**Kick-off memo: benchtop vacuum oven**

Laboratories and small electronics workshops need to dry, cure and outgas parts at low pressure. They have a bench, an ordinary socket and their own vacuum pump. We plan 300 ovens a year.

**Work space.** At least 35 litres. Two trays of 260 x 380 mm, one above the other, each with 80 N of goods up to 110 mm high. Contents give off air, nitrogen and water vapour, never flammables.

**Heat.** 60 to 180 °C at the trays, and 180 °C within 3 hours from cold. If the temperature control sticks, two independent devices must be able to stop the heating. Cabinet top and sides stay below 65 °C in a 25 °C room.

**Vacuum.** Down to 1 mbar within 15 minutes. The pump hose ends in a KF16 flange and may pull sideways with 50 N; the vent hose is 1/4 in. Pump and vent must never be open together. Condensate must not run back to the goods.

**Door.** The user watches the goods through a window. It needs a factor of 6 against breaking at full vacuum, and no fragment may reach the user. Pumping must start without anyone leaning on the door. Once vented, the door opens with 20 to 60 N, swings at least 120 degrees, and survives 150 N on its handle when fully open.

**Bench and socket.** At most 700 wide, 750 deep and 600 mm high over all fixed projections, and 120 kg. 120 V, no more than 12 A.

**Cost and making.** Factory cost below $2,600. We are a sheet-metal and welding shop with a small machine room. There is money for one modest forming tool, and qualified welding hours are scarce.

## Design

## What full vacuum does to a box of this size

Air presses with 0.1013 MPa.

- Window, sealed on a 329 mm square: 0.1013 x 329² = 11 kN.
- Back wall, 305 mm square: 0.1013 x 305² = 9.4 kN.
- Open door: 150 N at 417 mm from the hinge is 63 Nm.

In vacuum convection almost stops. Heat must reach the trays mainly by contact, so the floor should be flat and hot.

## Choosing the chamber, and where the controls go

| Choice | Taken | Alternative | Why it loses |
|---|---|---|---|
| Chamber | Square, 305 x 305 x 457 mm, 42 litres | Cylinder, at least 341 mm inside for two loads 260 wide and 110 high | It needs no ribs, but has no flat floor for a rack or flat seats for heaters |
| Walls | 5 mm with outside channel ribs | Plain 8 mm | About 13 kg more plate, against 6 kg of ribs |
| Heaters | Outside, on the walls | In the shelves | Live leads would cross the vacuum wall, and shelves would not lift out |
| Controls | Bay 117 mm wide beside the chamber | The same bay above or below | 505 + 117 = 622 mm, over the 600 limit |
| Pump and vent | One three-way valve | Two valves | Both could be open together |

## Walls, ribs and few welds

Two equal C-shaped halves make the four walls. They need two long seams, where four flat plates need four. That serves both the cost aim and the welding limit.

Two ribs on each wall leave a longest free span of 127 mm. A clamped strip then sees 0.1013 x 127² / (2 x 5²) = 33 MPa. The 6 mm back, as a clamped square, sees 0.308 x 0.1013 x 305² / 6² = 81 MPa, before any local rise at the port.

The chamber stands on two rails, on ceramic spacers. The front bolts are tight, so the rim stays at the door. The rear bolts slide. For a 220 K rise, the 484 mm between bolts grow 484 x 17e-6 x 220 = 1.8 mm; the 11 mm slots give an M6 bolt 2.5 mm each way.

## A window that seals itself

The glass is toughened, 380 x 380 x 15 mm. Simply supported, it sees 0.287 x 0.1013 x 329² / 15² = 14 MPa. Against 120 MPa that is a factor of 8.6; 12 mm gives 5.5 and fails.

The pane floats in the door on four sprung PTFE retainers. Each spring gives about 2.9 N/mm x 5.6 mm = 16 N, or 65 N in all. They lay a soft gasket lip on the glass, which should take about 15 N. Air then does the clamping, and the 11 kN goes into the rim, past the hinges. A latch that clamps the door would add parts for a force the air supplies free.

An 80 N magnet holds the door. The springs push at the door's middle, 206 mm from the hinge, so opening takes 80 - 65 x 206/417 = 48 N. A 5 mm polycarbonate shield stands 21.5 mm in front of the glass.

## Heat without hot spots

Eight heaters of 150 W draw 1,200 / 120 = 10 A. They form two rings, with a heater on each wall, floor and roof too. Stainless steel spreads heat badly, so each heater lies on a 4 mm aluminium plate. The aluminium rack stands on the hot floor with two feet 140 mm wide.

The thermostat covers 30 to 220 °C. A limit at 275 °C with manual reset and a 300 °C thermal fuse are in series with it.

Insulation is 80 mm thick between the ribs; 50 mm of it passes over ribs and heaters. With 0.07 W/mK and a 240 °C wall, 0.07 x 200 / 0.05 = 280 W/m² leaves. At 10 W/m²K the sheet runs 28 K above the room, about 53 °C.

## A vacuum line that never rises

The port is high in the chamber's back. The line runs level to the gauge tee, then drops 80 mm to the valve and 80 mm to the pump port. Three equal tube loops make the joints behind the panel. One ball with an L-shaped bore connects the chamber to pump, nothing or vent.

## Pieces, materials and processes

| Pieces | Material | Process | What it asks of the shape |
|---|---|---|---|
| Hood, base, front frame, door | Steel DC01, 1.2 to 2.5 mm | Laser, brake where folded, powder coat | Bend radius one thickness; holes clear of bends |
| Rear panel | Steel DC01, 1.2 mm | Punch, powder coat | One slot size |
| Partition | Galvanised DX51D, 1.2 mm | Laser, brake | Flanges on separate edges |
| Control panel | Aluminium 5052-H32, 2.5 mm | Laser, brake | Scale engraved first |
| Chamber halves, back, rim | Stainless 304 | Laser, halves braked, TIG | Rim faced and grooved after welding |
| Ribs, rails, lead duct | Stainless 304 | Sawn stock | Standard sections |
| Port stub, pump flange, vent barb | Stainless 304 | Turning | Bores reached from the ends |
| Retainers and rests; catch post | PTFE; aluminium 6061-T6 | Turning | Round steps |
| Rack, shelves | Aluminium 5052-H32, 2 mm | Laser, brake | 3 mm inside radius |
| Spreaders; heater braces | Aluminium 6061-T6; stainless 304 | Laser; braces braked | Spreaders flat |
| Hinge brackets, leaves | Stainless 304, 12 and 6 mm | Laser, drill | Flat outlines |
| Tubes, handle; pane springs | Stainless 304 | Bending; coiling | One radius per bent piece |
| Gasket | Silicone | Compression moulding | Lip runs round without a joint |
| Insulation | Ceramic fibre board | Band knife | Plain rectangles |
| Shield; cord tag | Polycarbonate; PP | Router; laser | Flat, through holes |

The gasket takes the one forming tool. Bought parts include the pane, heaters, valve, gauge, tube fittings, thermostat, cut-outs, switch, fuses, cord parts, magnet, bushes and fasteners.

## Building from the hot core outwards

1. Weld the chamber with ribs, rails, port and studs; machine the rim; leak test.
2. Fit spreaders, heaters and cut-outs, and wire them while all four walls can be reached.
3. Lay floor insulation in the base, bolt the chamber on, pack its sides.
4. Add partition, front frame and control panel; connect the suction tube and wire the bay.
5. Pack roof and back, then fit hood and rear panel.
6. Put in gasket and shelves, hang and align the door, wire the plug, test.

## Check against the brief

| Target | Verdict |
|---|---|
| 35 litres, two trays, 110 mm loads | Met: 42 litres; at least 286 mm wide, 130 high and 420 deep, or 390 on the upper shelf with the thermometer moved 15 mm forward, to its front edge |
| 80 N a tray | Met: even with all 80 N along its middle line, a shelf sees about 21 MPa, against a proof stress of about 75 MPa at 200 °C |
| 60 to 180 °C in 3 hours | To be tested; about 2.3 hours estimated |
| Two independent heat stops | Fitted; their temperatures to be tested |
| Top and sides below 65 °C | To be tested; 53 °C calculated |
| 1 mbar in 15 minutes | To be tested; under 10 estimated |
| KF16, 1/4 in vent | Met: 30 mm flange with a 17.2 mm recess; 7.6 mm barb for 6.35 mm hose |
| 50 N on the pump port | Port about 9 MPa; the panel round it to be tested |
| Pump and vent never open together | Met by the single ball |
| No condensate return | No part of the line rises towards the pump, but its upper run is level and vent gas blows back through it: to be tested, and if water returns, the suction tube needs a fall or the line a trap |
| Window factor 6 | Met: 8.6 |
| Fragments held back | To be tested |
| Seals without a push | To be tested |
| Opens with 20 to 60 N | 48 N calculated; magnet's pull through paint to be tested |
| 120 degree swing | Met: 135 |
| 150 N on the open door | With both stops touching, hinge brackets 54 MPa and stop pins up to about 142 MPa. One stop alone would put 284 MPa on its pin, over the 210 MPa proof stress of 304: thicker pins, or a way to set both stops together, must come first; then an uneven share and the frame's flex to be tested |
| 700 x 750 x 600 mm | Met: 600 x 682 x 505, over handle and cord gland |
| 120 kg | Met: about 104 kg, from 86 kg of metal, glass and fittings and 61 litres of fibre board at 300 kg/m³ |
| 12 A at 120 V | Met: 10 A |
| $2,600 | Not costed; bought parts, sheet work and welding hours must be priced before release; equal chamber halves, plain sheet parts and a single mould serve it |

These weak spots remain:

- A cold start at full power may stress the rear corners to about 170 MPa, over the proof stress of 304 at 200 °C, roughly 130 to 145 MPa, and warp the rim by 0.2 mm. The gasket's 2 mm lip has to follow that. This stays open: the start needs less power or the corners another shape, with the stress worked out again.
- One valve for pump and vent means nitrogen can refill the chamber but not sweep it.
- If the thermostat sticks, the gasket may briefly reach about 205 °C, or 220 °C if the fuse has to act. Its silicone grade, not named yet, must be rated for that.
- The limit is reset under the hood, and the fuses lie behind the rear panel.

design.py (build123d, millimetres) builds the pieces and their assembly, and ends with product, the parts list, where each made piece names the folder of its shop programs. Its other words: bodies: what moves as one, the first standing still; joins: how the copies of a body hold; joints: a tree, each at 0 in the pose drawn; after: joints that move first; holds_by: the pair that keeps a setting, or hand, or load; flexible: thin and springy; stops: copies that meet at the end of a range; springs: their two ends; cables: drawn only; order: each copy with the way it comes from, and how far; show: about six seconds of the product at work; set: formed after fitting; bends: pressed aside as the other moves; in_place: wound, tied or threaded where it sits; carries: the load of its use; yearly: how many are made in a year; spec: the ratings, loads, sizes and flows of such a product; harnesses: wires and cables with their ends, holds and runs, cut to length. Part 1 of 3:

FILE: design.py
"""Benchtop vacuum oven: 42 litres, 200 C, 120 V, 1200 W. Its front is the plane y = 0, its back faces -y."""
from itertools import pairwise
from math import cos, pi, radians, sin, sqrt, tan

from build123d import *


# Cabinet
W, D, H = 600, 555, 485
FOOT_H = 20
SKIN, SHEET, PANEL = 1.2, 2, 2.5  # covers; base; front and door
LIP, EDGE, REVEAL, PLAY = 18, 9, 1, 0.3  # flanges; screws from the edge; panels from the edge; between cut pieces
PILOT, CLEAR = 2.7, 4.2  # for 3.5 mm tapping screws
CLINCH_M4, CLINCH_M5, CLINCH_M6 = 5.4, 6.4, 8.7
SCREW_PITCH_X, SCREW_PITCH_Z = 178, 180
VENT_X, VENT_SLOT, VENT_PITCH, VENT_COUNT = 246, (22, 4), (7.5, 35.5), (9, 11)
GLAND_Z, GLAND_HOLE = 56, 16.3
MID, DECK = FOOT_H + H / 2, FOOT_H + SHEET

# Chamber and insulation
ROOM, ROOM_DEPTH, WALL, WALL_R, BACK_T = 305, 457, 5, 6, 6
RIM, RIM_T, RIM_R, RIM_LEAD = 362, 11, 44, 2
GASKET_IN, GASKET_R, GASKET_W, GASKET_H, GROOVE_DEPTH, DOVETAIL = 318, 16, 11, 9, 5, 76
UNDERCUT = GROOVE_DEPTH / tan(radians(DOVETAIL))
GROOVE = [(0, GROOVE_DEPTH), (-UNDERCUT, 0), (GASKET_W + UNDERCUT, 0), (GASKET_W, GROOVE_DEPTH)]
SEAL_REACH, SEAL_RISE, SEAL_ROOT, SEAL_TIP = 7, 2, 1.8, 1  # the gasket's lip
FRAME_GAP, TRIM_LEG, TRIM_T = 5, 6, 1.5
CHANNEL_W, CHANNEL_H, CHANNEL_T = 50, 30, 3
RIB_L, RIB_Y, RAIL_L, RAIL_W, RAIL_H, RAIL_X = 310, 78, 520, 15, 25, 147.5
RAIL_HOLES, RAIL_TAP, BOLT_HOLE = [(0, -242), (0, 242)], 16, 6.6
RAIL_SLOT, SLIDE_WASHER_H = 11, 0.6
STUB_D, STUB_H, STUB_SPIGOT, STUB_COLLAR, STUB_Z = 18, 25, 14, 3, 135
BATT, WOOL_L, FLOOR_WOOL_L, BACK_WOOL, STRIP_W = 50, 444, 535, (420, 440), 100
WOOL = CHANNEL_H + BATT  # strips between the ribs, and batts over ribs and heaters
HALF = ROOM / 2 + WALL
CX, CZ = -57, DECK + WOOL + HALF  # the chamber's axis
SHELL_L = ROOM_DEPTH - RIM_T
BACK_Y = RIM_T - ROOM_DEPTH - BACK_T
CY = BACK_Y + WOOL_L / 2
SPACER_H, RAIL_TOP, RAIL_SIDE = BATT - RAIL_H, DECK + BATT, HALF + CHANNEL_H - RAIL_X - RAIL_W / 2
RACK_W, RACK_L, RACK_H, RACK_T, RACK_R, RACK_FOOT = 297, 420, 299, 2, 10, 140
SHELF_Z, SHELF_LIP = (35, 175), 21
RIVET_D, RIVET_HOLE, RIVET_HEAD, RIVET_DROP, RIVET_Y = 3, 3.1, 5.4, 12, (-180, 0, 180)

# Heating: two rings of four heaters, one on each wall
HEATER_W, HEATER_L, HEATER_T, HEATER_Y = 38, 267, 10, 162
SPREADER_W, SPREADER_L, SPREADER_T, SPREADER_HOLE = 100, 275, 4, 8
POST_X, POST_Y, POST_SEAT, POST_H = 10, -118, 14, 22  # the heaters' M5 terminals
BRACE_L, BRACE_H, BRACE_STUD, BRACE_TAB, BRACE_FOOT = 200, 16.5, 32, 24, 64
BRACE_HOLES = [(-BRACE_STUD, -20), (BRACE_STUD, 20)]  # either side of the seam in roof and floor
SENSOR_X, SENSOR_Y, SENSOR_PITCH = 41, 86, 60
SENSOR_HOLES = [(SENSOR_X, SENSOR_Y - SENSOR_PITCH / 2), (SENSOR_X, SENSOR_Y + SENSOR_PITCH / 2)]
PHIAL_D, PHIAL_L, CLIP_REACH, BOND_X = 9.5, 100, 14, 142
LUG, LUG_T, CUTOUT_T, HEATER_LUG, STUD_HOLE, DISC_T = 17, 0.8, 1.5, 124, 6.8, 1.2

# Door
DOOR_HALF, DOOR_REACH, DOOR_GAP, DOOR_IN = 206, 230, 6, 49
DOOR_OUT = DOOR_IN + PANEL
WINDOW, SHIELD, SHIELD_T, SHIELD_R, SHIELD_SCREW, SHIELD_HOLE = 270, 314, 5, 12, 145, 6
PANE, PANE_T, PANE_CROP = 380, 15, 25
PANE_Y = RIM_T - GROOVE_DEPTH + GASKET_H  # shut and vented, the springs lay the gasket's lip flat
REST_D, RESTS = 20, [(-100, 22), (100, 22)]
GUIDE, GUIDE_D, GUIDE_L, GUIDE_THREAD, SEAT_T, LOCK_T = 184, 8, 40, 11, 1.6, 0.7
SEAT_Y = DOOR_IN - SEAT_T
RETAINER_D, RETAINER_L, RETAINER_HUB, RETAINER_LIP, RETAINER_BORE = 34, 35, 14, 4, 8.4
RETAINER_SLOT, POCKET_D, POCKET_DEPTH = PANE_T + 1, 13, 11
RETAINER_Y = PANE_Y + PANE_T - RETAINER_SLOT - RETAINER_LIP
SPRING_Y = RETAINER_Y + RETAINER_L - POCKET_DEPTH
SPRING_D, SPRING_WIRE, SPRING_FREE, SPRING_L = 12, 1.2, 19, SEAT_Y - SPRING_Y
FLOAT = [round(SEAT_Y - length - RETAINER_Y, 1) for length in (GUIDE_L, RETAINER_L)]
HINGE_X, HINGE_Y, DOOR_SWING = CX - DOOR_HALF, 24, 135
KNUCKLE_R, LEAF_L, LEAF_W, LEAF_T, HEEL = 10, 190, 25, 6, 75
HINGE_SLOT, LEAF_SLOTS = (9, 6.6), [(45, 10), (175, 10)]
BRACKET_L, BRACKET_W, BRACKET_T, BRACKET_TAIL, BRACKET_HOLE, BRACKET_HOLES = 175, 24, 12, 32, 6, (22, 160)
PIN_D, PIN_L, PIN_PROUD, BUSH_D, BUSH_FLANGE = 8, 20, 0.5, 12, 2
STOP_PIN = Vector(22, PIN_D / 2).rotate(Axis.Z, HEEL + DOOR_SWING)
BRACKET_Z = {s: CZ + s * (DOOR_HALF + LEAF_T + BUSH_FLANGE + play + BRACKET_T / 2) for s, play in ((-1, 0), (1, 0.5))}
CATCH_X, CATCH_D, CATCH_BORE, MAGNET_T, POT_FLOOR = 211, 16, 4.5, 7, 3
HANDLE_D, HANDLE_SPAN, HANDLE_H, HANDLE_R, HANDLE_TAP = 10, 128, 45, 16, 13

# Control bay, vacuum line and earth studs
PARTITION_X, BAY_X = CX + HALF + WOOL, 235
SEAM_X = PARTITION_X + SKIN
SPAN, PORT_X = 80, 35  # the three loops of tube have one span
GAUGE_Z, DIAL_Z, SWITCH_Z, SWITCH_X = CZ + STUB_Z, 160, 95, 20  # the line never rises on its way to the pump
VALVE_Z = GAUGE_Z - SPAN
PORT_Z = VALVE_Z - SPAN
TUBE_D, TUBE_WALL, TUBE_R, LOOP_LEG, BORE = 9.53, 0.9, 20, 42, 7.1  # 3/8 in
NPT_D, NPT_PITCH = 13.72, 1.411  # 1/4-18 NPT, which tapers and takes sealant; drawn parallel
UNF_D, UNF_PITCH, NUT_FLATS = 14.3, 1.27, 17.5  # 9/16-20, for 3/8 in compression nuts
FITTING, ELBOW_RISE, SOCKET, BALL_DEPTH, TEE_DEPTH, PEG_X = 16, 10, 13, 16, 54, 18
SHANK_L, SOCKET_D, SEAT_D, SEAT_ANGLE, RELIEF_D, RELIEF_W, LEAD_IN = 39, 9.6, 11.6, 40, 12.6, 2, 0.8
SEAT_DEPTH = (SEAT_D - SOCKET_D) / 2 / tan(radians(SEAT_ANGLE / 2))
SHANK_SOCKET, DRILL_POINT = SHANK_L - BALL_DEPTH - SOCKET, BORE / 2 / tan(radians(70))
KEY_D, KEY_FLATS, KEY_H = 17, 15, 2.2  # the ports' spigots in the panel
KF_D, KF_RIM, KF_RECESS, KF_DEPTH, KF_NECK, KF_H, KF_FLATS = 30, 3, 17.2, 2.5, 20, 28, 17  # ISO 2861 KF16
KF_CONE = (KF_D - KF_NECK) / 2 * tan(radians(15))
FLATS, FLATS_H, BARB_H, BARB_D, BARB_ROOT, BARB_BORE, BARB_RAMP, BARB_STARTS = 19, 6, 28, 7.6, 6.4, 4.6, 3, (0, 5, 10)
SHAFT_D, SHAFT_FLAT, DIAL_SCREW, LEVER_Y, KNOB_Y, SET_SCREW_H = 6.35, 2.4, 14, 12, 4, 7
TICKS, TICK_R, DIAL_TURN = 11, (23, 29), 270
GROMMET_BORE, GROMMET_HOLE, GROMMET_D, GROMMET_LIP = 14, 20, 23, 2
WIRE_Y, WIRE_Z, PIPE_Y = BACK_Y - 13, GAUGE_Z - 12, BACK_Y - STUB_H - SOCKET
CHASE = HALF + CHANNEL_H / 2  # leads run along the chamber's upper corner, past the ends of the ribs
MAINS_Y, BLOCK_Z, MAINS_SCREW = -523, (100, 190, 270), 19  # the cord's block, the fuses, the heaters' block
GAUGE_DEPTH, GAUGE_STUD, GAUGE_SWEEP = 24, 22, 270
POLE, POLE_SEAT, FUSE_H, FUSE_TAB = 7, 9, 12, 21
BASE_EARTHS = [(225, -510), (215, -475), (278, -505), (265, -100)]  # cord; partition and rear panel; hood; control panel
EARTH_Z, EARTH_D = 56, 5
PARTITION_EARTH, HOOD_EARTH, REAR_EARTH, FRAME_EARTH = (-440, 270), -520, 212, (CX + 182, CZ + 182)

# What holds the wiring, and the tabs that it plugs on
LEAD_D, CORD_D, RING_T, TAB_L = 3.5, 9, 0.8, 9
EYE_X, CLIP_T, CLIP_R, ANCHOR_T, ANCHOR_H = 13, 0.8, LEAD_D / 2 + 1.5, 2, 5
DUCT_W, DUCT_WALL, DUCT_L = 20, 1.5, 230
LOOM_Z, CAPILLARY_Z = 130, 330
TIE_POINTS = {"cord": (-410, EARTH_Z, 90), "feed": (WIRE_Y, 330, 0), "foot": (WIRE_Y, 105, 180), "riser": (WIRE_Y, 200, 180),  # y, z and turn on the partition
              "rear": (-400, LOOM_Z, 90), "middle": (-265, LOOM_Z, 90), "front": (-130, LOOM_Z, 90),
              "upper rear": (-385, CAPILLARY_Z, 90), "upper front": (-238, CAPILLARY_Z, 90), "drop": (-140, 230, 180)}
SWITCH_TAB, SWITCH_BACK, DIAL_TAB, DIAL_BACK, LAMP_TAB, LAMP_BACK = (5, 8), -22, 12, -34, 3, -24
LIMIT_SIZE, LINK_SIZE = (15, 12), (12, 8)

# Cord, with its tie, tag and plug
COIL_R, TIE_W, TIE_T = (52, 60, 56), 3.6, 1.2
PINS, PLUG_ROOM = {"L": (6.35, 3), "N": (-6.35, 3), "PE": (0, -9)}, (8, 36)  # NEMA 5-15P; the room over its terminals
TAG_L, TAG_W, TAG_T, TAG_EYE = 54, 32, 0.5, 21

SUB, SIDES = Mode.SUBTRACT, (-1, 1)
X, Y, Z = Vector(1, 0, 0), Vector(0, 1, 0), Vector(0, 0, 1)


def corners(a, b=None):
    return [(i * a, j * (b or a)) for i in SIDES for j in SIDES]


# Screw patterns as (x, z) from the middle of the cabinet, or (x, y) on its floor; the hinge brackets' z is from the ground, and the leaves' (x, y) has x from the door's middle
REAR_SCREWS = [(i * SCREW_PITCH_X, j * (H / 2 - EDGE)) for j in SIDES for i in (-1.5, -0.5, 0.5, 1.5)]
REAR_SCREWS += [(i * (W / 2 - EDGE), j * SCREW_PITCH_Z) for i in SIDES for j in (-1, 0, 1)]
FRONT_SCREWS = REAR_SCREWS + [(195, j * (H / 2 - EDGE)) for j in SIDES]
SILL_SCREWS = sorted(p for p in FRONT_SCREWS if p[1] == EDGE - H / 2)
HOOD_SCREWS = [p for p in FRONT_SCREWS if p not in SILL_SCREWS]
STILE_SCREWS = [(SEAM_X - EDGE, j * SCREW_PITCH_Z) for j in (-1, 0, 1)]
FLOOR_SCREWS = [(PARTITION_X + EDGE, y) for y in (-50, -270, -490)]
FEET = [(x, y - D / 2) for x, y in corners(205, 220)]
RAIL_BOLTS = [(CX + s * RAIL_X, y - D / 2) for s in SIDES for _, y in RAIL_HOLES]
SLIDING_BOLTS, FIXED_BOLTS = RAIL_BOLTS[::2], RAIL_BOLTS[1::2]  # the chamber is fixed at the door and grows to the rear
BRACKET_SCREWS = [(HINGE_X + x, z) for z in BRACKET_Z.values() for x in BRACKET_HOLES]
LEAF_BOLTS = [(x - DOOR_HALF, y + HINGE_Y) for x, y in LEAF_SLOTS]

# Centre lines of bent rod and tube
HANDLE_PATH = [(0, -HANDLE_SPAN / 2, 0), (0, -HANDLE_SPAN / 2, HANDLE_H), (0, HANDLE_SPAN / 2, HANDLE_H), (0, HANDLE_SPAN / 2, 0)]
LOOP_PATH = [(0, 0, 0), (0, 0, LOOP_LEG), (SPAN, 0, LOOP_LEG), (SPAN, 0, 0)]
RUN, REACH = BAY_X - CX + LOOP_LEG, -PIPE_Y - TEE_DEPTH
SUCTION_PATH = [(0, 0, 0), (RUN, 0, 0), (RUN, REACH, 0), (RUN - LOOP_LEG, REACH, 0)]


# Features that many pieces share
def rod(d, z0, z1, mode=Mode.ADD):
    with Locations((0, 0, (z0 + z1) / 2)):
        Cylinder(d / 2, abs(z1 - z0), mode=mode)


def bar(length, width, z0, z1, mode=Mode.ADD):
    with Locations((0, 0, (z0 + z1) / 2)):
        Box(length, width, abs(z1 - z0), mode=mode)


def holes(plane, points, d, reach=5):
    with Locations(plane), Locations(*points):
        rod(d, -reach, reach, SUB)


def hexagon(flats, z0, z1):
    with BuildPart() as p:
        with BuildSketch(Plane.XY.offset(z0)):
            RegularPolygon(flats / 2, 6, major_radius=False)
        extrude(amount=z1 - z0)
    return p.part


def turned(*profile):
    """A solid of revolution about z, from (diameter, z) corners."""
    with BuildPart() as p:
        with BuildSketch(Plane.XZ):
            Polygon(*[(d / 2, z) for d, z in profile], align=None)
        revolve(axis=Axis.Z)
    return p.part


def hoop(size, r, *section):
    """A ring on a rounded square, from (outward, z) corners."""
    with BuildPart() as p:
        with BuildSketch(mode=Mode.PRIVATE) as square:
            RectangleRounded(size, size, r)
        with BuildSketch(Plane.XZ):
            Polygon(*[(size / 2 + out, z) for out, z in section], align=None)
        sweep(path=square.wire())
    return p.part


def folded(plane, line, t, length, r=None):
    """Sheet folded square along a mid-line with inside radius r (one thickness as a rule), centred on the plane."""
    line = [Vector(at) for at in line]
    normals = [Z.cross(b - a).normalized() * t / 2 for a, b in pairwise(line)]
    shifts = [normals[0], *[a + b for a, b in pairwise(normals)], normals[-1]]
    right, left = ([at + s * shift for at, shift in zip(line, shifts)] for s in SIDES)
    with BuildPart() as p:
        with BuildSketch(plane) as section:
            Polygon(*right, *reversed(left), align=None)
            for i, (a, b) in enumerate(pairwise(normals), 1):
                inner, outer = (left, right) if a.cross(b).Z > 0 else (right, left)
                fillet(section.vertices().sort_by_distance(inner[i])[0], r or t)
                fillet(section.vertices().sort_by_distance(outer[i])[0], (r or t) + t)
        extrude(amount=length / 2, both=True)
    return p.part


def trough(left, right, floor, rim):
    return [(left, rim), (left, floor), (right, floor), (right, rim)]


def bent(path, radius, d, wall=None):
    with BuildPart() as p:
        with BuildLine() as centre:
            FilletPolyline(*path, radius=radius)
        with BuildSketch(Plane(path[0], z_dir=Vector(path[1]) - Vector(path[0]))):
            Circle(d / 2)
            if wall:
                Circle(d / 2 - wall, mode=SUB)
        sweep(path=centre.wire())
    return p.part


# Cabinet
def make_hood():
    """Top and sides in one, with mitred flanges that take the front and rear screws."""
    side, top, front, rear = (W - SKIN) / 2, (H - SKIN) / 2, -PANEL - SKIN / 2, 1.5 * SKIN - D
    gap = 1
    inset = 2 * SKIN + gap
    with BuildPart() as p:
        add(folded(Plane.XZ.offset(-(front + rear) / 2), trough(-side, side, top, -H / 2), SKIN, front - rear - 3 * SKIN))
        add(folded(Plane.YZ, trough(rear, front, top, H / 2 - LIP), SKIN, W - 2 * inset))
        for s in SIDES:
            line = [(s * x, y) for y, x in trough(rear, front, side, W / 2 - LIP)]
            add(folded(Plane.XY.offset(-inset / 2), line, SKIN, H - inset))
            with BuildSketch(Plane.XZ):
                with Locations(Location((s * (W / 2 - inset + gap / 2), H / 2 - inset + gap / 2), -90 - s * 45)):
                    Rectangle(2 * LIP, gap * sqrt(2), align=(Align.MIN, Align.CENTER))
            extrude(amount=D, mode=SUB)
        holes(Plane.XZ, HOOD_SCREWS, PILOT)
        holes(Plane.XZ.offset(D), [at for at in REAR_SCREWS if at in HOOD_SCREWS], PILOT)
        holes(Plane.YZ.offset(W / 2), [(HOOD_EARTH, EARTH_Z - MID)], EARTH_D)
    return p.part


def make_rear_panel():
    with BuildPart() as p:
        with BuildSketch():
            Rectangle(W - 2 * REVEAL, H - 2 * REVEAL)
            with Locations((VENT_X, 0)), GridLocations(*VENT_PITCH, *VENT_COUNT):
                SlotOverall(*VENT_SLOT, rotation=90, mode=SUB)
        extrude(amount=SKIN)
        holes(Plane.XY, REAR_SCREWS, CLEAR)
        holes(Plane.XY, [(VENT_X, GLAND_Z - MID)], GLAND_HOLE)
        holes(Plane.XY, [(REAR_EARTH, EARTH_Z - MID)], EARTH_D)  # for a flush stud under the paint
    return p.part


def make_base():
    side, front, rear = W / 2 - SKIN - PLAY - SHEET / 2, -PANEL - SHEET / 2, SKIN + SHEET / 2 - D
    with BuildPart() as p:
        add(folded(Plane.XZ.offset(-(front + rear) / 2), trough(-side, side, SHEET / 2, LIP), SHEET, front - rear - 3 * SHEET))
        add(folded(Plane.YZ, trough(rear, front, SHEET / 2, LIP), SHEET, W - 2 * LIP - 2))
        holes(Plane.XZ, [(x, EDGE) for x, _ in SILL_SCREWS], PILOT)
        holes(Plane.XZ.offset(D), [(x, EDGE) for x, _ in REAR_SCREWS[:4]], PILOT)
        holes(Plane.XY, FEET + FIXED_BOLTS, BOLT_HOLE)
        with BuildSketch(), Locations(*SLIDING_BOLTS):
            SlotOverall(RAIL_SLOT, BOLT_HOLE, rotation=90)
        extrude(amount=SHEET, mode=SUB)
        holes(Plane.XY, FLOOR_SCREWS, CLEAR)
        holes(Plane.XY, BASE_EARTHS, EARTH_D)
        with Locations(*[(x, -PANEL, z - FOOT_H) for x, z in BRACKET_SCREWS[:2]]):  # notches for the lower hinge's nuts
            Box(12, 12, 12, mode=SUB)
    return p.part


def make_front_frame():
    with BuildPart() as p:
        with BuildSketch(Plane.XZ):
            with Locations((SEAM_X, 0)):
                Rectangle(SEAM_X + W / 2 - REVEAL, H - 2 * REVEAL, align=(Align.MAX, Align.CENTER))
            with Locations((CX, CZ - MID)):
                RectangleRounded(RIM + 2 * FRAME_GAP, RIM + 2 * FRAME_GAP, RIM_R + FRAME_GAP, mode=SUB)  # keeps the rim's heat off the paint
        extrude(amount=PANEL)
        holes(Plane.XZ, [at for at in FRONT_SCREWS if at[0] < SEAM_X] + STILE_SCREWS, CLEAR)
        holes(Plane.XZ, [(x, z - MID) for x, z in BRACKET_SCREWS], CLINCH_M5)
        holes(Plane.XZ, [(CX + CATCH_X, CZ - MID)], CLINCH_M4)
        holes(Plane.XZ, [Vector(FRAME_EARTH) - (0, MID)], EARTH_D)
    return p.part


def make_partition():
    t, high, rear = SKIN, H - SHEET - SKIN - 1, 6 - D
    with BuildPart() as p:
        add(folded(Plane.XY.offset(high / 2 + t), [(t / 2, -PANEL - 2 * t), (t / 2, rear), (LIP, rear)], t, high - 2 * t))
        add(folded(Plane.XY.offset(MID - DECK), [(t - LIP, -PANEL - t / 2), (t / 2, -PANEL - t / 2), (t / 2, -LIP)], t, H - 2 * LIP - 2))
        add(folded(Plane.XZ.offset(D / 2), [(t / 2, LIP), (t / 2, t / 2), (LIP, t / 2)], t, D - 2 * LIP))
        holes(Plane.XZ, [(x - PARTITION_X, z + MID - DECK) for x, z in STILE_SCREWS], PILOT)
        holes(Plane.XY, [(EDGE, y) for _, y in FLOOR_SCREWS], PILOT)
        holes(Plane.YZ, [(WIRE_Y, WIRE_Z - DECK), (PIPE_Y, GAUGE_Z - DECK)], GROMMET_HOLE)
        holes(Plane.YZ, [(MAINS_Y + s * MAINS_SCREW, z - DECK) for z in BLOCK_Z for s in SIDES], PILOT)
        holes(Plane.YZ, [(y, z - DECK) for _, y, z in map(point, [PARTITION_STUD, *ANCHORS])], EARTH_D)
    return p.part


def make_control_panel():
    t, seam, edge = PANEL, SEAM_X + PLAY - BAY_X, W / 2 - REVEAL - BAY_X
    with BuildPart() as p:
        with BuildSketch(Plane.XZ):
            with Locations((edge, MID)):
                Rectangle(edge - seam - 2 * t, H - 2 * REVEAL, align=(Align.MAX, Align.CENTER))
            with Locations((SWITCH_X, SWITCH_Z)):
                Rectangle(22.2, 30.2, mode=SUB)
        extrude(amount=t)
        add(folded(Plane.XY.offset(MID), [(seam + t / 2, -LIP), (seam + t / 2, -t / 2), (seam + 4 * t, -t / 2)], t, H - 2 * LIP - 2))
        for s in SIDES:
            with BuildSketch(Plane.XZ), Locations((s * PORT_X, PORT_Z)):
                Circle(KEY_D / 2 + 0.1)
                Rectangle(KEY_FLATS + 0.2, 2 * KEY_D, mode=Mode.INTERSECT)
            extrude(amount=t, mode=SUB)
        holes(Plane.XZ, [(x - BAY_X, MID + z) for x, z in FRONT_SCREWS if x > SEAM_X], CLEAR)
        holes(Plane.XZ, [(0, GAUGE_Z)], 63.5)
        holes(Plane.XZ, [(0, VALVE_Z)], GLAND_HOLE)
        holes(Plane.XZ, [(-PEG_X, VALVE_Z)], 3.3)
        holes(Plane.XZ, [(0, DIAL_Z)], 8)
        holes(Plane.XZ, [(s * DIAL_SCREW, DIAL_Z) for s in SIDES], 4.5)
        holes(Plane.XZ, [(-SWITCH_X, SWITCH_Z)], 12.2)
        holes(Plane.XZ, [(0, EARTH_Z)], EARTH_D)
        with BuildSketch(Plane.XZ):
            with Locations((0, DIAL_Z)), PolarLocations(sum(TICK_R) / 2, TICKS, 90 - DIAL_TURN / 2, DIAL_TURN, endpoint=True):
                Rectangle(TICK_R[1] - TICK_R[0], 0.3)
        extrude(amount=0.3, mode=SUB)
    return p.part


# Chamber: seams are TIG welded all along inside, and only stitched outside, clear of the spreaders
def make_chamber_half():
    m = HALF - WALL / 2
    return folded(Plane.XZ, [(0, -m), (m, -m), (m, m), (0, m)], WALL, SHELL_L, WALL_R)


def make_chamber_back():
    with BuildPart() as p:
        with BuildSketch():
            RectangleRounded(2 * HALF, 2 * HALF, WALL_R + WALL)
            with Locations((0, STUB_Z)):
                Circle(STUB_SPIGOT / 2 + PLAY, mode=SUB)
        extrude(amount=BACK_T)
    return p.part


def make_chamber_rim():  # faced, grooved and chamfered after welding
    with BuildPart() as p:
        with BuildSketch():
            RectangleRounded(RIM, RIM, RIM_R)
            RectangleRounded(ROOM, ROOM, WALL_R, mode=SUB)
        extrude(amount=RIM_T)
        chamfer(p.faces().sort_by(Axis.Z)[-1].inner_wires()[0].edges(), RIM_LEAD)
        with Locations((0, 0, RIM_T - GROOVE_DEPTH)):
            add(hoop(GASKET_IN, GASKET_R, *GROOVE), mode=SUB)
    return p.part


def make_gasket():  # drawn with its lip free
    """50 Shore A. The dovetail holds it hot or cold; the lip makes the first seal with 15 N, and the body bears the vacuum's load."""
    tip, top = GASKET_W + SEAL_REACH, GASKET_H + SEAL_RISE
    lip = [(GASKET_W, GASKET_H - SEAL_ROOT), (tip, top - SEAL_TIP), (tip, top), (GASKET_W, GASKET_H)]
    return hoop(GASKET_IN, GASKET_R, *GROOVE, *lip, (1, GASKET_H), (0, GASKET_H - 1))


def make_frame_seal():  # grips the frame's edge; its thin lip wipes the rim and shuts the insulation in
    t, grip = TRIM_T, 0.4
    lip = [(-1, t), (-0.3 - FRAME_GAP, 4.2), (-0.8 - FRAME_GAP, 3.4), (-t, 0.4)]
    return hoop(RIM + 2 * FRAME_GAP, RIM_R + FRAME_GAP, (0, 0), (TRIM_LEG, -grip), (TRIM_LEG, t), *lip,
                (-t, -PANEL - t), (TRIM_LEG, -PANEL - t), (TRIM_LEG, grip - PANEL), (0, -PANEL))


def make_port_stub():  # welded inside; its 3/8 in tube end takes a compression elbow
    with BuildPart() as p:
        rod(STUB_D, 0, STUB_COLLAR)
        rod(STUB_SPIGOT, -BACK_T, 0)
        rod(TUBE_D, 0, STUB_H)
        rod(BORE, -BACK_T, STUB_H, SUB)
    return p.part


def make_rib():
    with BuildPart() as p:
        bar(RIB_L, CHANNEL_W, 0, CHANNEL_H)
        bar(RIB_L, CHANNEL_W - 2 * CHANNEL_T, CHANNEL_T, CHANNEL_H, SUB)
    return p.part


def make_rail():  # stands on ceramic spacers, which keep its heat from the base
    with BuildPart() as p:
        bar(RAIL_W, RAIL_L, 0, RAIL_H)
        holes(Plane.XY, RAIL_HOLES, 5, RAIL_H)
        holes(Plane.XY, RAIL_HOLES, 6, RAIL_TAP)
    return p.part


def make_lead_duct():  # carries the leads past the ribs' cut ends; its mouths are deburred
    with BuildPart() as p:
        with BuildSketch(Plane.XZ):
            RectangleRounded(DUCT_W, DUCT_W, 2 * DUCT_WALL)
            offset(amount=-DUCT_WALL, mode=SUB)
        extrude(amount=DUCT_L / 2, both=True)
    return p.part


def make_heat_spreader():  # stainless conducts badly, so this spreads a heater's 150 W over its band of wall
    with BuildPart() as p:
        bar(SPREADER_W, SPREADER_L, 0, SPREADER_T)
        holes(Plane.XY, [*BRACE_HOLES, (0, HEATER_LUG), *SENSOR_HOLES], SPREADER_HOLE)
    return p.part


def make_heater_brace():  # two nuts seat its feet on the spreader; end tabs keep the pad from walking out
    side, top, foot, end = (HEATER_W + 2 + SKIN) / 2, BRACE_H + SKIN / 2, SKIN / 2, BRACE_STUD + 10
    with BuildPart() as p:
        add(folded(Plane.XZ, trough(-side, side, top, 3 * SKIN), SKIN, BRACE_L - 3 * SKIN))
        for s in SIDES:
            add(folded(Plane.XZ, [(s * side, BRACE_H / 2), (s * side, foot), (s * end, foot)], SKIN, BRACE_FOOT))
        add(folded(Plane.YZ, trough(-BRACE_L / 2, BRACE_L / 2, top, HEATER_T + 1), SKIN, BRACE_TAB))
        holes(Plane.XY, BRACE_HOLES, STUD_HOLE)
    return p.part


def batt(length, width, thick=BATT):
    with BuildPart() as p:
        bar(width, length, 0, thick)
    return p.part


def make_floor_insulation():
    return batt(FLOOR_WOOL_L, 2 * RAIL_X - RAIL_W)


def make_rail_insulation():
    return batt(FLOOR_WOOL_L, RAIL_SIDE)


def make_rib_insulation():
    return batt(2 * RIB_Y - CHANNEL_W, 2 * HALF, CHANNEL_H)


def make_roof_insulation():
    return batt(WOOL_L, 2 * (HALF + WOOL))


def make_side_insulation():
    return batt(2 * HALF + WOOL + CHANNEL_H, WOOL_L)


def make_pipe_insulation():  # strips on the chamber's back, below and above the pipe
    return batt(STRIP_W, W / 2 + PARTITION_X - 2 * GROMMET_LIP)


def make_back_insulation():
    return batt(*BACK_WOOL)


def make_rack(drilled=True):
    """One of two sides that lift out with the shelves. Its foot takes the floor's heat; it reaches the roof, so that it can't tip when drawn."""
    side = (RACK_W - RACK_T) / 2
    with BuildPart() as p:
        add(folded(Plane.XZ, [(RACK_W / 2 - RACK_FOOT, RACK_T / 2), (side, RACK_T / 2), (side, RACK_H)], RACK_T, RACK_L, 3))
        fillet(p.edges().filter_by(Axis.X).group_by(Axis.Z)[-1], RACK_R)
        if drilled:
            with Locations(*RIVETS):
                CounterSinkHole(RIVET_HOLE / 2, RIVET_HEAD / 2, RACK_T, 90)
    return p.part


def make_shelf():
    side = RACK_W / 2 - 1.5 * RACK_T
    with BuildPart() as p:
        add(folded(Plane.XZ, trough(-side, side, -RACK_T / 2, -SHELF_LIP), RACK_T, RACK_L, 3))
        holes(Plane.YZ, [(y, -RIVET_DROP) for y in RIVET_Y], RIVET_HOLE, RACK_W)
    return p.part


# Door
def make_door():
    t, skin, half = PANEL, DOOR_IN + PANEL / 2, DOOR_HALF - PANEL / 2
    wide, high, middle = DOOR_REACH + DOOR_HALF, 2 * DOOR_HALF, (DOOR_REACH - DOOR_HALF) / 2
    with BuildPart() as p:
        add(folded(Plane.XY, trough(-half, DOOR_REACH - t / 2, skin, DOOR_GAP), t, high - 4 * t))
        add(folded(Plane.YZ.offset(middle), [(y, z) for z, y in trough(-half, half, skin, DOOR_GAP)], t, wide - 4 * t))
        with BuildSketch(Plane.XZ.offset(-DOOR_GAP)):  # the flanges run on to close the corners
            with Locations((middle, 0)):
                Rectangle(wide, high - 2 * (t + PLAY))
                Rectangle(wide - 2 * (t + PLAY), high)
                Rectangle(wide - 2 * t, high - 2 * t, mode=SUB)
        extrude(amount=DOOR_GAP + t - DOOR_IN)
        with BuildSketch(Plane.XZ):
            RectangleRounded(WINDOW, WINDOW, SHIELD_R)
        extrude(amount=-DOOR_OUT, mode=SUB)
        holes(Plane.XZ.offset(-skin), corners(GUIDE), 6 + PLAY)
        holes(Plane.XZ.offset(-skin), corners(SHIELD_SCREW), CLINCH_M4)
        holes(Plane.XZ.offset(-skin), [(CATCH_X, s * HANDLE_SPAN / 2) for s in SIDES], 5.5)
        holes(Plane.XY, LEAF_BOLTS, CLINCH_M6, DOOR_HALF)
        holes(Plane.XY.offset(-half), RESTS, EARTH_D)
    return p.part


def make_shield():
    with BuildPart() as p:
        with BuildSketch():
            RectangleRounded(SHIELD, SHIELD, SHIELD_R)
        extrude(amount=SHIELD_T)
        holes(Plane.XY, corners(SHIELD_SCREW), SHIELD_HOLE, SHIELD_T)
    return p.part


def make_pane():  # the retainers lap its cropped corners by 8 mm and leave it 2 mm of play
    with BuildPart() as p:
        bar(PANE, PANE, 0, PANE_T)
        chamfer(p.edges().filter_by(Axis.Z), PANE_CROP)
    return p.part


def make_pane_rest():  # the pane's straight lower edge stands and slides on two of these
    return make_ring(REST_D, 5, DOOR_HALF - PANEL - PANE / 2)


def make_pane_retainer():
    with BuildPart() as p:
        rod(RETAINER_D, 0, RETAINER_LIP)
        rod(RETAINER_HUB, 0, RETAINER_L)
        rod(RETAINER_D, RETAINER_LIP + RETAINER_SLOT, RETAINER_L)
        rod(RETAINER_BORE, 0, RETAINER_L, SUB)
        rod(POCKET_D, RETAINER_L - POCKET_DEPTH, RETAINER_L, SUB)
    return p.part


def make_pane_spring():
    return make_ring(SPRING_D, SPRING_D - 2 * SPRING_WIRE, SPRING_L)


def make_hinge_leaf(bored=True):  # its slots set the pane's seating, and its heel meets the stop pin
    with BuildPart() as p:
        with BuildSketch() as outline:
            Polygon((0, 0), (0, -KNUCKLE_R), (LEAF_L, -KNUCKLE_R), (LEAF_L, LEAF_W), (LEAF_W / tan(radians(HEEL)), LEAF_W), align=None)
            fillet(outline.vertices().sort_by(Axis.X)[2:], 3)
            Circle(KNUCKLE_R)
            with Locations(*LEAF_SLOTS):
                SlotOverall(*HINGE_SLOT, rotation=90, mode=SUB)
        extrude(amount=LEAF_T)
        if bored:
            Hole(BUSH_D / 2)
    return p.part


def make_hinge_bracket(drilled=True):  # the long arm spreads the stop's moment; play in its holes sets the door's height
    foot, arm, top = -HINGE_Y - (0 if drilled else PLAY), BRACKET_W - HINGE_Y, KNUCKLE_R  # the cut foot is ground square
    with BuildPart() as p:
        with BuildSketch() as outline:
            Polygon((-BRACKET_TAIL, foot), (BRACKET_L, foot), (BRACKET_L, arm), (top, arm), (top, top), (-1.5 * top, top), align=None)
            fillet(outline.vertices(), 4)
        extrude(amount=BRACKET_T / 2, both=True)
        if drilled:
            holes(Plane.XY, [(0, 0), STOP_PIN], PIN_D, BRACKET_T)
            holes(Plane.XZ, [(x, 0) for x in BRACKET_HOLES], BRACKET_HOLE, HINGE_Y)
    return p.part


def make_door_handle():
    with BuildPart() as p:
        add(bent(HANDLE_PATH, HANDLE_R, HANDLE_D))
        holes(Plane.XY, [HANDLE_PATH[0], HANDLE_PATH[-1]], 5, HANDLE_TAP)
    return p.part


def make_catch_post():
    return make_ring(CATCH_D, CATCH_BORE, DOOR_IN - MAGNET_T)


# Vacuum line
def make_suction_tube():
    return bent(SUCTION_PATH, TUBE_R, TUBE_D, TUBE_WALL)


def make_tube_loop():
    return bent(LOOP_PATH, TUBE_R, TUBE_D, TUBE_WALL)


def bulkhead(head, bore):
    """A port's head on a 9/16-20 shank with the socket and 40 degree ferrule seat of a 3/8 in compression fitting; flats key it in the panel."""
    with BuildPart() as p:
        add(turned((0, 0), (KEY_D, 0), (KEY_D, -KEY_H), (RELIEF_D, -KEY_H), (RELIEF_D, -KEY_H - RELIEF_W), (UNF_D, -KEY_H - RELIEF_W),
                   (UNF_D, LEAD_IN - SHANK_L), (UNF_D - 2 * LEAD_IN, -SHANK_L), (0, -SHANK_L)))
        with Locations((0, -KEY_FLATS), (0, KEY_FLATS)):
            bar(KEY_D, KEY_FLATS, -KEY_H, 0, SUB)
        add(head)
        with Locations(Plane((0, 0, -SHANK_L), z_dir=-Z)):
            CounterSinkHole(SOCKET_D / 2, SEAT_D / 2, SHANK_SOCKET, SEAT_ANGLE)
            Hole(bore / 2)
        add(turned((0, -SHANK_L), (BORE, -SHANK_L), (BORE, 0), (0, DRILL_POINT)), mode=SUB)
    return p.part


def make_pump_flange():  # KF16
    with BuildPart() as p:
        add(turned((0, 0), (KF_NECK, 0), (KF_NECK, KF_H - KF_RIM - KF_CONE), (KF_D, KF_H - KF_RIM), (KF_D, KF_H), (0, KF_H)))
        rod(KF_RECESS, KF_H - KF_DEPTH, KF_H, SUB)
        with Locations((0, -KF_FLATS), (0, KF_FLATS)):
            bar(KF_D, KF_FLATS, 0, FLATS_H, SUB)
    return bulkhead(p.part, BORE)


def make_vent_barb():  # for 1/4 in hose
    teeth = [(d, BARB_H - start - z) for start in BARB_STARTS for d, z in ((BARB_ROOT, 0), (BARB_D, BARB_RAMP), (BARB_ROOT, BARB_RAMP))]
    with BuildPart() as p:
        add(hexagon(FLATS, 0, FLATS_H))
        add(turned((0, BARB_H), *teeth, (BARB_ROOT, FLATS_H), (0, FLATS_H)))
    return bulkhead(p.part, BARB_BORE)


def make_cord_tag():
    with BuildPart() as p:
        with BuildSketch():
            RectangleRounded(TAG_L, TAG_W, 2)
        extrude(amount=TAG_T)
        holes(Plane.XY, [(TAG_EYE, 0)], 4)
    return p.part


# Bought fittings and controls; those on the panel have z = 0 at its face
def tube_end(plane):
    """A 3/8 in compression end with its nut."""
    with Locations(plane):
        rod(UNF_D, 0, SOCKET)
        add(COMPRESSION_NUT)
        rod(TUBE_D, SOCKET, 2 * SOCKET, SUB)
        rod(BORE, -4, SOCKET, SUB)


COMPRESSION_NUT = hexagon(NUT_FLATS, SOCKET, 2 * SOCKET)


def make_elbow():
    with BuildPart() as p:
        rod(NPT_D, -10, ELBOW_RISE)
        bar(FITTING, FITTING, ELBOW_RISE - FITTING / 2, ELBOW_RISE + FITTING / 2)
        tube_end(Plane((0, 0, ELBOW_RISE), z_dir=X))
        rod(7.5, -10, ELBOW_RISE + 4, SUB)
    return p.part


def make_union_elbow():
    with BuildPart() as p:
        Box(FITTING, FITTING, FITTING)
        tube_end(Plane((0, 0, 0), z_dir=-Z))
        tube_end(Plane((0, 0, 0), z_dir=X))
        rod(7.5, -FITTING / 2, 4, SUB)
    return p.part


def make_connector():
    with BuildPart() as p:
        rod(NPT_D, -10, ELBOW_RISE)
        add(hexagon(16, 3, ELBOW_RISE + 4))
        tube_end(Plane.XY.offset(ELBOW_RISE))
        rod(7.5, -10, ELBOW_RISE, SUB)
    return p.part


def make_tee():
    with BuildPart() as p:
        Box(FITTING, FITTING, FITTING)
        add(hexagon(19, FITTING / 2, 22))
        tube_end(Plane((0, 0, 0), z_dir=-Z))
        tube_end(Plane((0, 0, 0), z_dir=-X))
        rod(NPT_D, 9, 22, SUB)
        rod(7.5, -FITTING / 2, 9, SUB)
    return p.part


def make_tube_nut():
    with BuildPart() as p:
        add(hexagon(NUT_FLATS, -7, 7))
        rod(UNF_D, -7, 1, SUB)
        add(turned((0, -2), (SEAT_D - 4 * tan(radians(SEAT_ANGLE / 2)), -2), (SEAT_D, 0), (SEAT_D, 1), (0, 1)))  # ferrule
        rod(TUBE_D, -2, 7, SUB)
    return p.part


def make_valve():
    back = ELBOW_RISE - TEE_DEPTH
    with BuildPart() as p:
        bar(2 * (PORT_X - ELBOW_RISE), 24, -30, -PANEL)
        rod(22, back, -30)
        rod(16, -PANEL, 10)
        with Locations((PEG_X, 0)):
            rod(3, -PANEL, 0)  # keeps the body from turning in the panel
        rod(SHAFT_D + 0.05, -BALL_DEPTH, 10, SUB)
        rod(BORE, back, -BALL_DEPTH, SUB)
        rod(NPT_D, back, back + 13, SUB)
        with Locations(Plane((0, 0, -BALL_DEPTH), z_dir=X)):
            Sphere(9.03, mode=SUB)
            rod(BORE, -PORT_X, PORT_X, SUB)
            for s in SIDES:
                rod(NPT_D, s * 13, s * PORT_X, SUB)
    return p.part


def d_shaft(z0, flat_from):
    """A 1/4 in spindle whose last 12 mm have a flat for a set screw."""
    with BuildPart() as p:
        rod(SHAFT_D, z0, flat_from + 12)
        with Locations((SHAFT_FLAT + SHAFT_D / 2, 0)):
            bar(SHAFT_D, SHAFT_D, flat_from, flat_from + 12, SUB)
    return p.part


def make_valve_ball():
    """An L-shaped bore joins the rear port to the pump, to nothing, or to the vent."""
    with BuildPart() as p:
        add(d_shaft(-BALL_DEPTH, LEVER_Y))
        with Locations((0, 0, -BALL_DEPTH)):
            Sphere(9)
            rod(7.5, -10, 4, SUB)
            with Locations(Plane.ZX):
                rod(BORE, 0, 10, SUB)
    return p.part


def hub(grip):
    with BuildPart() as p:
        add(grip)
        rod(22, 0, 18)
        add(d_shaft(0, 0), mode=SUB)
        with Locations(Plane((0, 0, SET_SCREW_H), z_dir=X)):
            rod(4, 0, 11, SUB)
    return p.part


def make_valve_lever():
    with BuildPart() as p:
        with BuildSketch(Plane.XY.offset(4)):
            Polygon((-6, -28), (6, -28), (6, 16), (0, 28), (-6, 16), align=None)
        extrude(amount=14)
        fillet(p.edges().filter_by(Axis.Z), 1.5)
    return hub(p.part)


def make_knob():
    with BuildPart() as p:
        rod(42, 0, 3)
        with Locations((0, 10)):
            bar(3, 20, 3, 12)
    return hub(p.part)


def make_gauge():
    with BuildPart() as p:
        add(turned((0, -42), (NPT_D, -42), (NPT_D, -GAUGE_DEPTH), (63, -GAUGE_DEPTH), (63, 0), (69, 0), (66, 7), (59, 7), (59, 1), (0, 1)))
        rod(3, -42, -30, SUB)
        rod(2.05, -4, 1, SUB)
        with Locations((0, -GAUGE_STUD), (0, GAUGE_STUD)):
            rod(4, -37, -GAUGE_DEPTH)
        with PolarLocations(25, 16, -45, GAUGE_SWEEP, endpoint=True):
            bar(5, 0.8, 0.7, 1, SUB)
    return p.part


def make_gauge_needle():
    with BuildPart() as p:
        rod(2, -4, 2)
        with BuildSketch(Plane.XY.offset(2)):
            Polygon((-7, -2), (24, -0.4), (24, 0.4), (-7, 2), align=None, rotation=-45)
        extrude(amount=0.8)
    return p.part


def make_gauge_glass():
    with BuildPart() as p:
        rod(59, 5, 7)
    return p.part


def make_gauge_clamp():
    with BuildPart() as p:
        add(folded(Plane.YZ, trough(-35, 35, -GAUGE_DEPTH - SHEET / 2, -PANEL), SHEET, 22))
        holes(Plane.XY.offset(-GAUGE_DEPTH), [(0, 0)], 15)
        holes(Plane.XY.offset(-GAUGE_DEPTH), [(0, -GAUGE_STUD), (0, GAUGE_STUD)], 4.5)
    return p.part


def tabs(points, z):
    """6.3 mm push-on terminals."""
    with Locations(*points):
        bar(0.8, 6.3, z - TAB_L, z)


def make_thermostat():
    with BuildPart() as p:
        bar(44, 36, DIAL_BACK, -PANEL)
        tabs([(-DIAL_TAB, 0), (DIAL_TAB, 0)], DIAL_BACK)
        rod(SHAFT_D + 0.05, -14, 0, SUB)
        holes(Plane.XY, [(-DIAL_SCREW, 0), (DIAL_SCREW, 0)], 4, 12)
    return p.part


def make_thermostat_spindle():
    return d_shaft(-14, KNOB_Y)


def make_switch():
    with BuildPart() as p:
        bar(26, 34, 0, 2)
        bar(22, 30, SWITCH_BACK, 0)
        bar(8, 31.2, -4, -PANEL)  # snap barbs
        bar(19, 27, -8, 2, SUB)
        tabs(corners(*SWITCH_TAB), SWITCH_BACK)
        holes(Plane.YZ, [(0, 0)], 2.05, 10.5)
    return p.part


def make_rocker():
    with BuildPart() as p:
        bar(18.6, 24, -3, 5)
        with Locations(Plane.YZ):
            rod(2, -10.4, 10.4)
    return p.part


def make_lamp():
    with BuildPart() as p:
        add(turned((0, LAMP_BACK), (12, LAMP_BACK), (12, -6), (13, -PANEL), (12, -PANEL), (12, 0), (15, 0), (15, 2), (10, 5), (0, 5)))
        tabs([(-LAMP_TAB, 0), (LAMP_TAB, 0)], LAMP_BACK)
    return p.part


def make_heater():
    with BuildPart() as p:
        bar(HEATER_W, HEATER_L, 0, HEATER_T)
        fillet(p.edges().filter_by(Axis.Y), 1)
        with Locations((0, HEATER_LUG)):  # it is fixed by this end, and free to grow under its brace
            bar(HEATER_W, 22, LUG_T, HEATER_T, SUB)
            rod(STUD_HOLE, 0, LUG_T, SUB)
        with Locations((-POST_X, POST_Y), (POST_X, POST_Y)):
            rod(11, HEATER_T, POST_SEAT)
            rod(5, HEATER_T, POST_H)
    return p.part


def make_heater_pad():  # 10 mm felt, drawn as the brace squeezes it on the heater
    with BuildPart() as p:
        bar(HEATER_W - 1, BRACE_L - 3 * SKIN, HEATER_T, BRACE_H)
    return p.part


def make_sensor_phial():
    with BuildPart() as p:
        rod(PHIAL_D, -PHIAL_L / 2, PHIAL_L / 2)
        chamfer(p.edges().filter_by(GeomType.CIRCLE), 3)
    return p.part


def make_phial_clip():
    """A half saddle that springs the bare phial on to the spreader."""
    r = PHIAL_D / 2 - 0.1
    with BuildPart() as p:
        with BuildSketch(Plane.XZ):
            with Locations((-CLIP_REACH, r)):
                Circle(r + LUG_T)
                Circle(r, mode=SUB)
                Rectangle(2 * PHIAL_D, PHIAL_D, align=(Align.CENTER, Align.MAX), mode=SUB)
            with Locations((r - CLIP_REACH, 0)):
                Rectangle(LUG_T, r, align=Align.MIN)
                Rectangle(LUG, LUG_T, align=Align.MIN)
        extrude(amount=8, both=True)
        rod(STUD_HOLE, 0, LUG_T, SUB)
    return p.part


def make_cutout(d, height, button=0):
    """A cut-out on a lug for one M5 stud, with two terminals and any reset button on top."""
    with BuildPart() as p:
        with Locations((0, LUG / 2)):
            bar(16, LUG + 16, 0, CUTOUT_T)
        with Locations((0, LUG)):
            rod(d, 0, height)
            rod(3, 0, height + button)
        tabs([(-d / 3, LUG), (d / 3, LUG)], height + TAB_L)
        rod(STUD_HOLE, 0, CUTOUT_T, SUB)
    return p.part

def make_thermometer():
    """A dial on a foot that takes the shelf's heat; it is read through the window."""
    with BuildPart() as p:
        bar(50, 30, 0, 1)
        bar(20, 8, 1, 12)
        with Locations(Plane((0, 0, 34), X, Y)):
            rod(54, -6, 6)
            rod(49, 4, 6, SUB)
            bar(40, 1.5, 4, 5)
    return p.part


def make_terminal_block():
    """A barrier block; each M4 screw takes one ring lug."""
    with BuildPart() as p:
        bar(48, 26, 0, 4)
        bar(30, 26, 4, 16)
        with Locations((-POLE, 0), (POLE, 0)):
            bar(11, 26, POLE_SEAT, 16, SUB)
        with Locations(*corners(POLE)):
            rod(4, POLE_SEAT, 12)
            rod(7, POLE_SEAT + RING_T, 13)
        holes(Plane.XY, [(-MAINS_SCREW, 0), (MAINS_SCREW, 0)], CLEAR)
    return p.part


def make_fuse_block():
    with BuildPart() as p:
        bar(48, 48, 0, 4)
        with Locations(*corners(POLE, FUSE_TAB)):
            bar(6.3, 0.8, 4, 12)
        holes(Plane.XY, [(-MAINS_SCREW, 0), (MAINS_SCREW, 0)], CLEAR)
    return p.part


def make_fuse_clip():
    with BuildPart() as p:
        with BuildSketch(Plane.XZ):
            Rectangle(0.8, 8, align=(Align.CENTER, Align.MAX))
            Circle(3.45)
            Circle(3.05, mode=SUB)
            Rectangle(5, 4, align=(Align.CENTER, Align.MIN), mode=SUB)
        extrude(amount=3, both=True)
        with Locations((0, 2.3)):
            bar(6, 10.6, -8, -7.6)  # strap to the terminal
    return p.part


def make_grommet():
    with BuildPart() as p:
        rod(GROMMET_D, -GROMMET_LIP, SKIN + GROMMET_LIP)
        add(make_ring(GROMMET_D, GROMMET_HOLE, SKIN), mode=SUB)
        Hole(GROMMET_BORE / 2)
    return p.part


def make_lead_clip():
    """A cushioned P-clip for one lead, on an M5 stud."""
    with BuildPart() as p:
        with BuildSketch(Plane.XZ):
            with Locations((-5, 0)):
                Rectangle(EYE_X + 5, CLIP_T, align=Align.MIN)
            with Locations((EYE_X, CLIP_R)):
                Circle(CLIP_R)
                Circle(LEAD_D / 2, mode=SUB)
        extrude(amount=5, both=True)
        rod(5.3, 0, CLIP_T, SUB)
    return p.part


def make_tie_anchor():
    """A bridge for a 4.8 mm cable tie, on an M5 stud."""
    with BuildPart() as p:
        with Locations((EYE_X / 2, 0)):
            bar(EYE_X + 10, 10, 0, ANCHOR_T)
        with Locations((EYE_X, 0)):
            bar(5, 10, ANCHOR_T, ANCHOR_H)
            bar(5, 5.5, ANCHOR_T, ANCHOR_H - 1.4, SUB)
        rod(5.3, 0, ANCHOR_T, SUB)
    return p.part


# Bought hardware
def make_plug():
    """NEMA 5-15P."""
    with BuildPart() as p:
        add(turned((0, 0), (34, 0), (36, 2), (36, 20), (34, 21), (38, 23), (38, 40), (33, 48), (22, 53), (0, 53)))
        with Locations(PINS["L"], PINS["N"]):
            bar(1.5, 6.35, -16, 0)
        with Locations(PINS["PE"]):
            rod(4.75, -19, 0)
        rod(28, *PLUG_ROOM, SUB)
        rod(CORD_D, PLUG_ROOM[1], 53, SUB)  # the cord grip
    return p.part


def make_cord_tie():
    """Drawn tight round the four strands of the bundled cord."""
    with BuildPart() as p:
        with BuildSketch(Plane.XZ):
            SlotCenterToCenter(3 * CORD_D, CORD_D + 2 * TIE_T)
            SlotCenterToCenter(3 * CORD_D, CORD_D, mode=SUB)
            with Locations((0, -CORD_D / 2)):
                Rectangle(6, 5, align=(Align.CENTER, Align.MAX))
        extrude(amount=TIE_W / 2, both=True)
    return p.part


def make_cord_gland():
    with BuildPart() as p:
        add(turned((0, -8), (16, -8), (16, 0), (15.2, 0), (15.2, 5.5), (21.2, 5.5), (21.2, 19), (15.2, 25), (0, 25)))
        add(hexagon(19, 0, 3.5))
        rod(CORD_D, -8, 25, SUB)
    return p.part


def make_foot():
    return turned((0, -FOOT_H), (26, -FOOT_H), (32, 0), (6, 0), (6, 10), (0, 10))


def make_catch_magnet():
    return turned((4.5, 0), (25, 0), (25, MAGNET_T), (8, MAGNET_T), (8, POT_FLOOR), (4.5, POT_FLOOR))


def make_hinge_bush():
    with BuildPart() as p:
        rod(BUSH_D + 0.04, -LEAF_T, 0)
        rod(16, 0, BUSH_FLANGE)
        rod(PIN_D + 0.05, -LEAF_T, BUSH_FLANGE, SUB)
    return p.part


def make_grooved_pin():  # three ridges stand at 8.3 until it is driven in
    with BuildPart() as p:
        rod(PIN_D, 0, PIN_L)
        rod(PIN_D + 0.08, 0, PIN_L / 2)
    return p.part


def make_cap_screw(d, length, head_d, head_h, key):
    with BuildPart() as p:
        rod(head_d, 0, head_h)
        rod(d, -length, 0)
        add(hexagon(key, head_h / 2, head_h), mode=SUB)
    return p.part


def make_shoulder_screw():
    with BuildPart() as p:
        add(make_cap_screw(GUIDE_D, GUIDE_L, 13, 5.5, 4))
        rod(6, -GUIDE_L - GUIDE_THREAD, 0)
    return p.part


def make_screw(d, length, head_d, head_h, key=None):
    """A pan head with a cross recess, or a button head with a socket for a key."""
    with BuildPart() as p:
        rod(head_d, 0, head_h)
        fillet(p.edges().sort_by(Axis.Z)[-1], (0.85 if key else 0.5) * head_h)
        rod(d, -length, 0)
        if key:
            add(hexagon(key, 0.8, head_h), mode=SUB)
        else:
            with PolarLocations(0, 2, angular_range=180):
                bar(d, 0.8, head_h / 2, head_h, SUB)
    return p.part


def make_weld_stud():
    return turned((0, 0), (6.5, 0), (6.5, 0.8), (5, 0.8), (5, 16), (0, 16))


def make_bolt(d, length, flats, head_h):
    with BuildPart() as p:
        add(hexagon(flats, 0, head_h))
        rod(d, -length, 0)
    return p.part


def make_nut(d, flats, height):
    with BuildPart() as p:
        add(hexagon(flats, 0, height))
        Hole(d / 2)
    return p.part


def make_dome_nut(d, flats):
    with BuildPart() as p:
        rod(0.95 * flats, 0, 2 * d)
        fillet(p.edges().sort_by(Axis.Z)[-1], 0.45 * flats)
        add(hexagon(flats, 0, 0.8 * d))
        rod(d, 0, 1.2 * d, SUB)
    return p.part


def make_thumb_nut():
    return turned((4, 0), (8, 0), (8, 5.2), (16, 5.2), (16, 9.2), (4, 9.2))


def make_clinch_nut(d, shank, body, height=2):
    return turned((d, -0.9), (shank, -0.9), (shank, 0), (body, 0), (body, height), (d, height))


def make_rivet():
    grip = 2 * RACK_T
    return turned((0, 0), (RIVET_HEAD, 0), (RIVET_D, (RIVET_D - RIVET_HEAD) / 2), (RIVET_D, -grip), (5, -grip), (5, -grip - 1.5), (0, -grip - 1.5))


def make_ring(outer, inner, height):
    return turned((inner, 0), (outer, 0), (outer, height), (inner, height))


def make_pin(d, length):
    with BuildPart() as p:
        rod(d, 0, length)
    return p.part


# Places
def facing(way, x, y, z, x_dir=None):
    """A place whose z points this way; unless x_dir says otherwise, its y points up."""
    return Plane((x, y, z), x_dir or (X if way.Z else Z.cross(way)), way).location


def on_door(way, x, y, z):
    return facing(way, CX + x, y, CZ + z)


def point(place, x=0, y=0, z=0):
    return (place * Pos(x, y, z)).position


def heading(place, x=0, y=0, z=0):
    return (point(place, x, y, z) - point(place)).normalized()


GAUGE, VALVE, DIAL = (facing(Y, BAY_X, 0, z) for z in (GAUGE_Z, VALVE_Z, DIAL_Z))
KNOB = DIAL * Rot(0, 0, DIAL_TURN / 2)
VENT, PUMP = (facing(Y, BAY_X + s * PORT_X, 0, PORT_Z, Z) for s in SIDES)
LAMP, SWITCH = (facing(Y, BAY_X + s * SWITCH_X, 0, SWITCH_Z) for s in SIDES)
BLOCKS = [facing(X, SEAM_X, MAINS_Y, z) for z in BLOCK_Z]
TERMINALS, FUSES = BLOCKS[::2], BLOCKS[1]
WALLS, WALL_TURNS = (X, Z, -X, -Z), (90, 0, 270, 180)
SPREADERS = [Pos(CX, CY + s * HEATER_Y, CZ) * Rot(0, a, 0) * facing(Z, 0, 0, HALF, -Y) for s in SIDES for a in WALL_TURNS]
HEATERS = [at * Pos(0, 0, SPREADER_T) for at in SPREADERS]
REAR_ROOF, FRONT_ROOF = HEATERS[1::4]  # the front ring runs at the shelves' temperature, the rear ring hottest
PHIAL = FRONT_ROOF * facing(Y, SENSOR_X - CLIP_REACH, SENSOR_Y, PHIAL_D / 2)
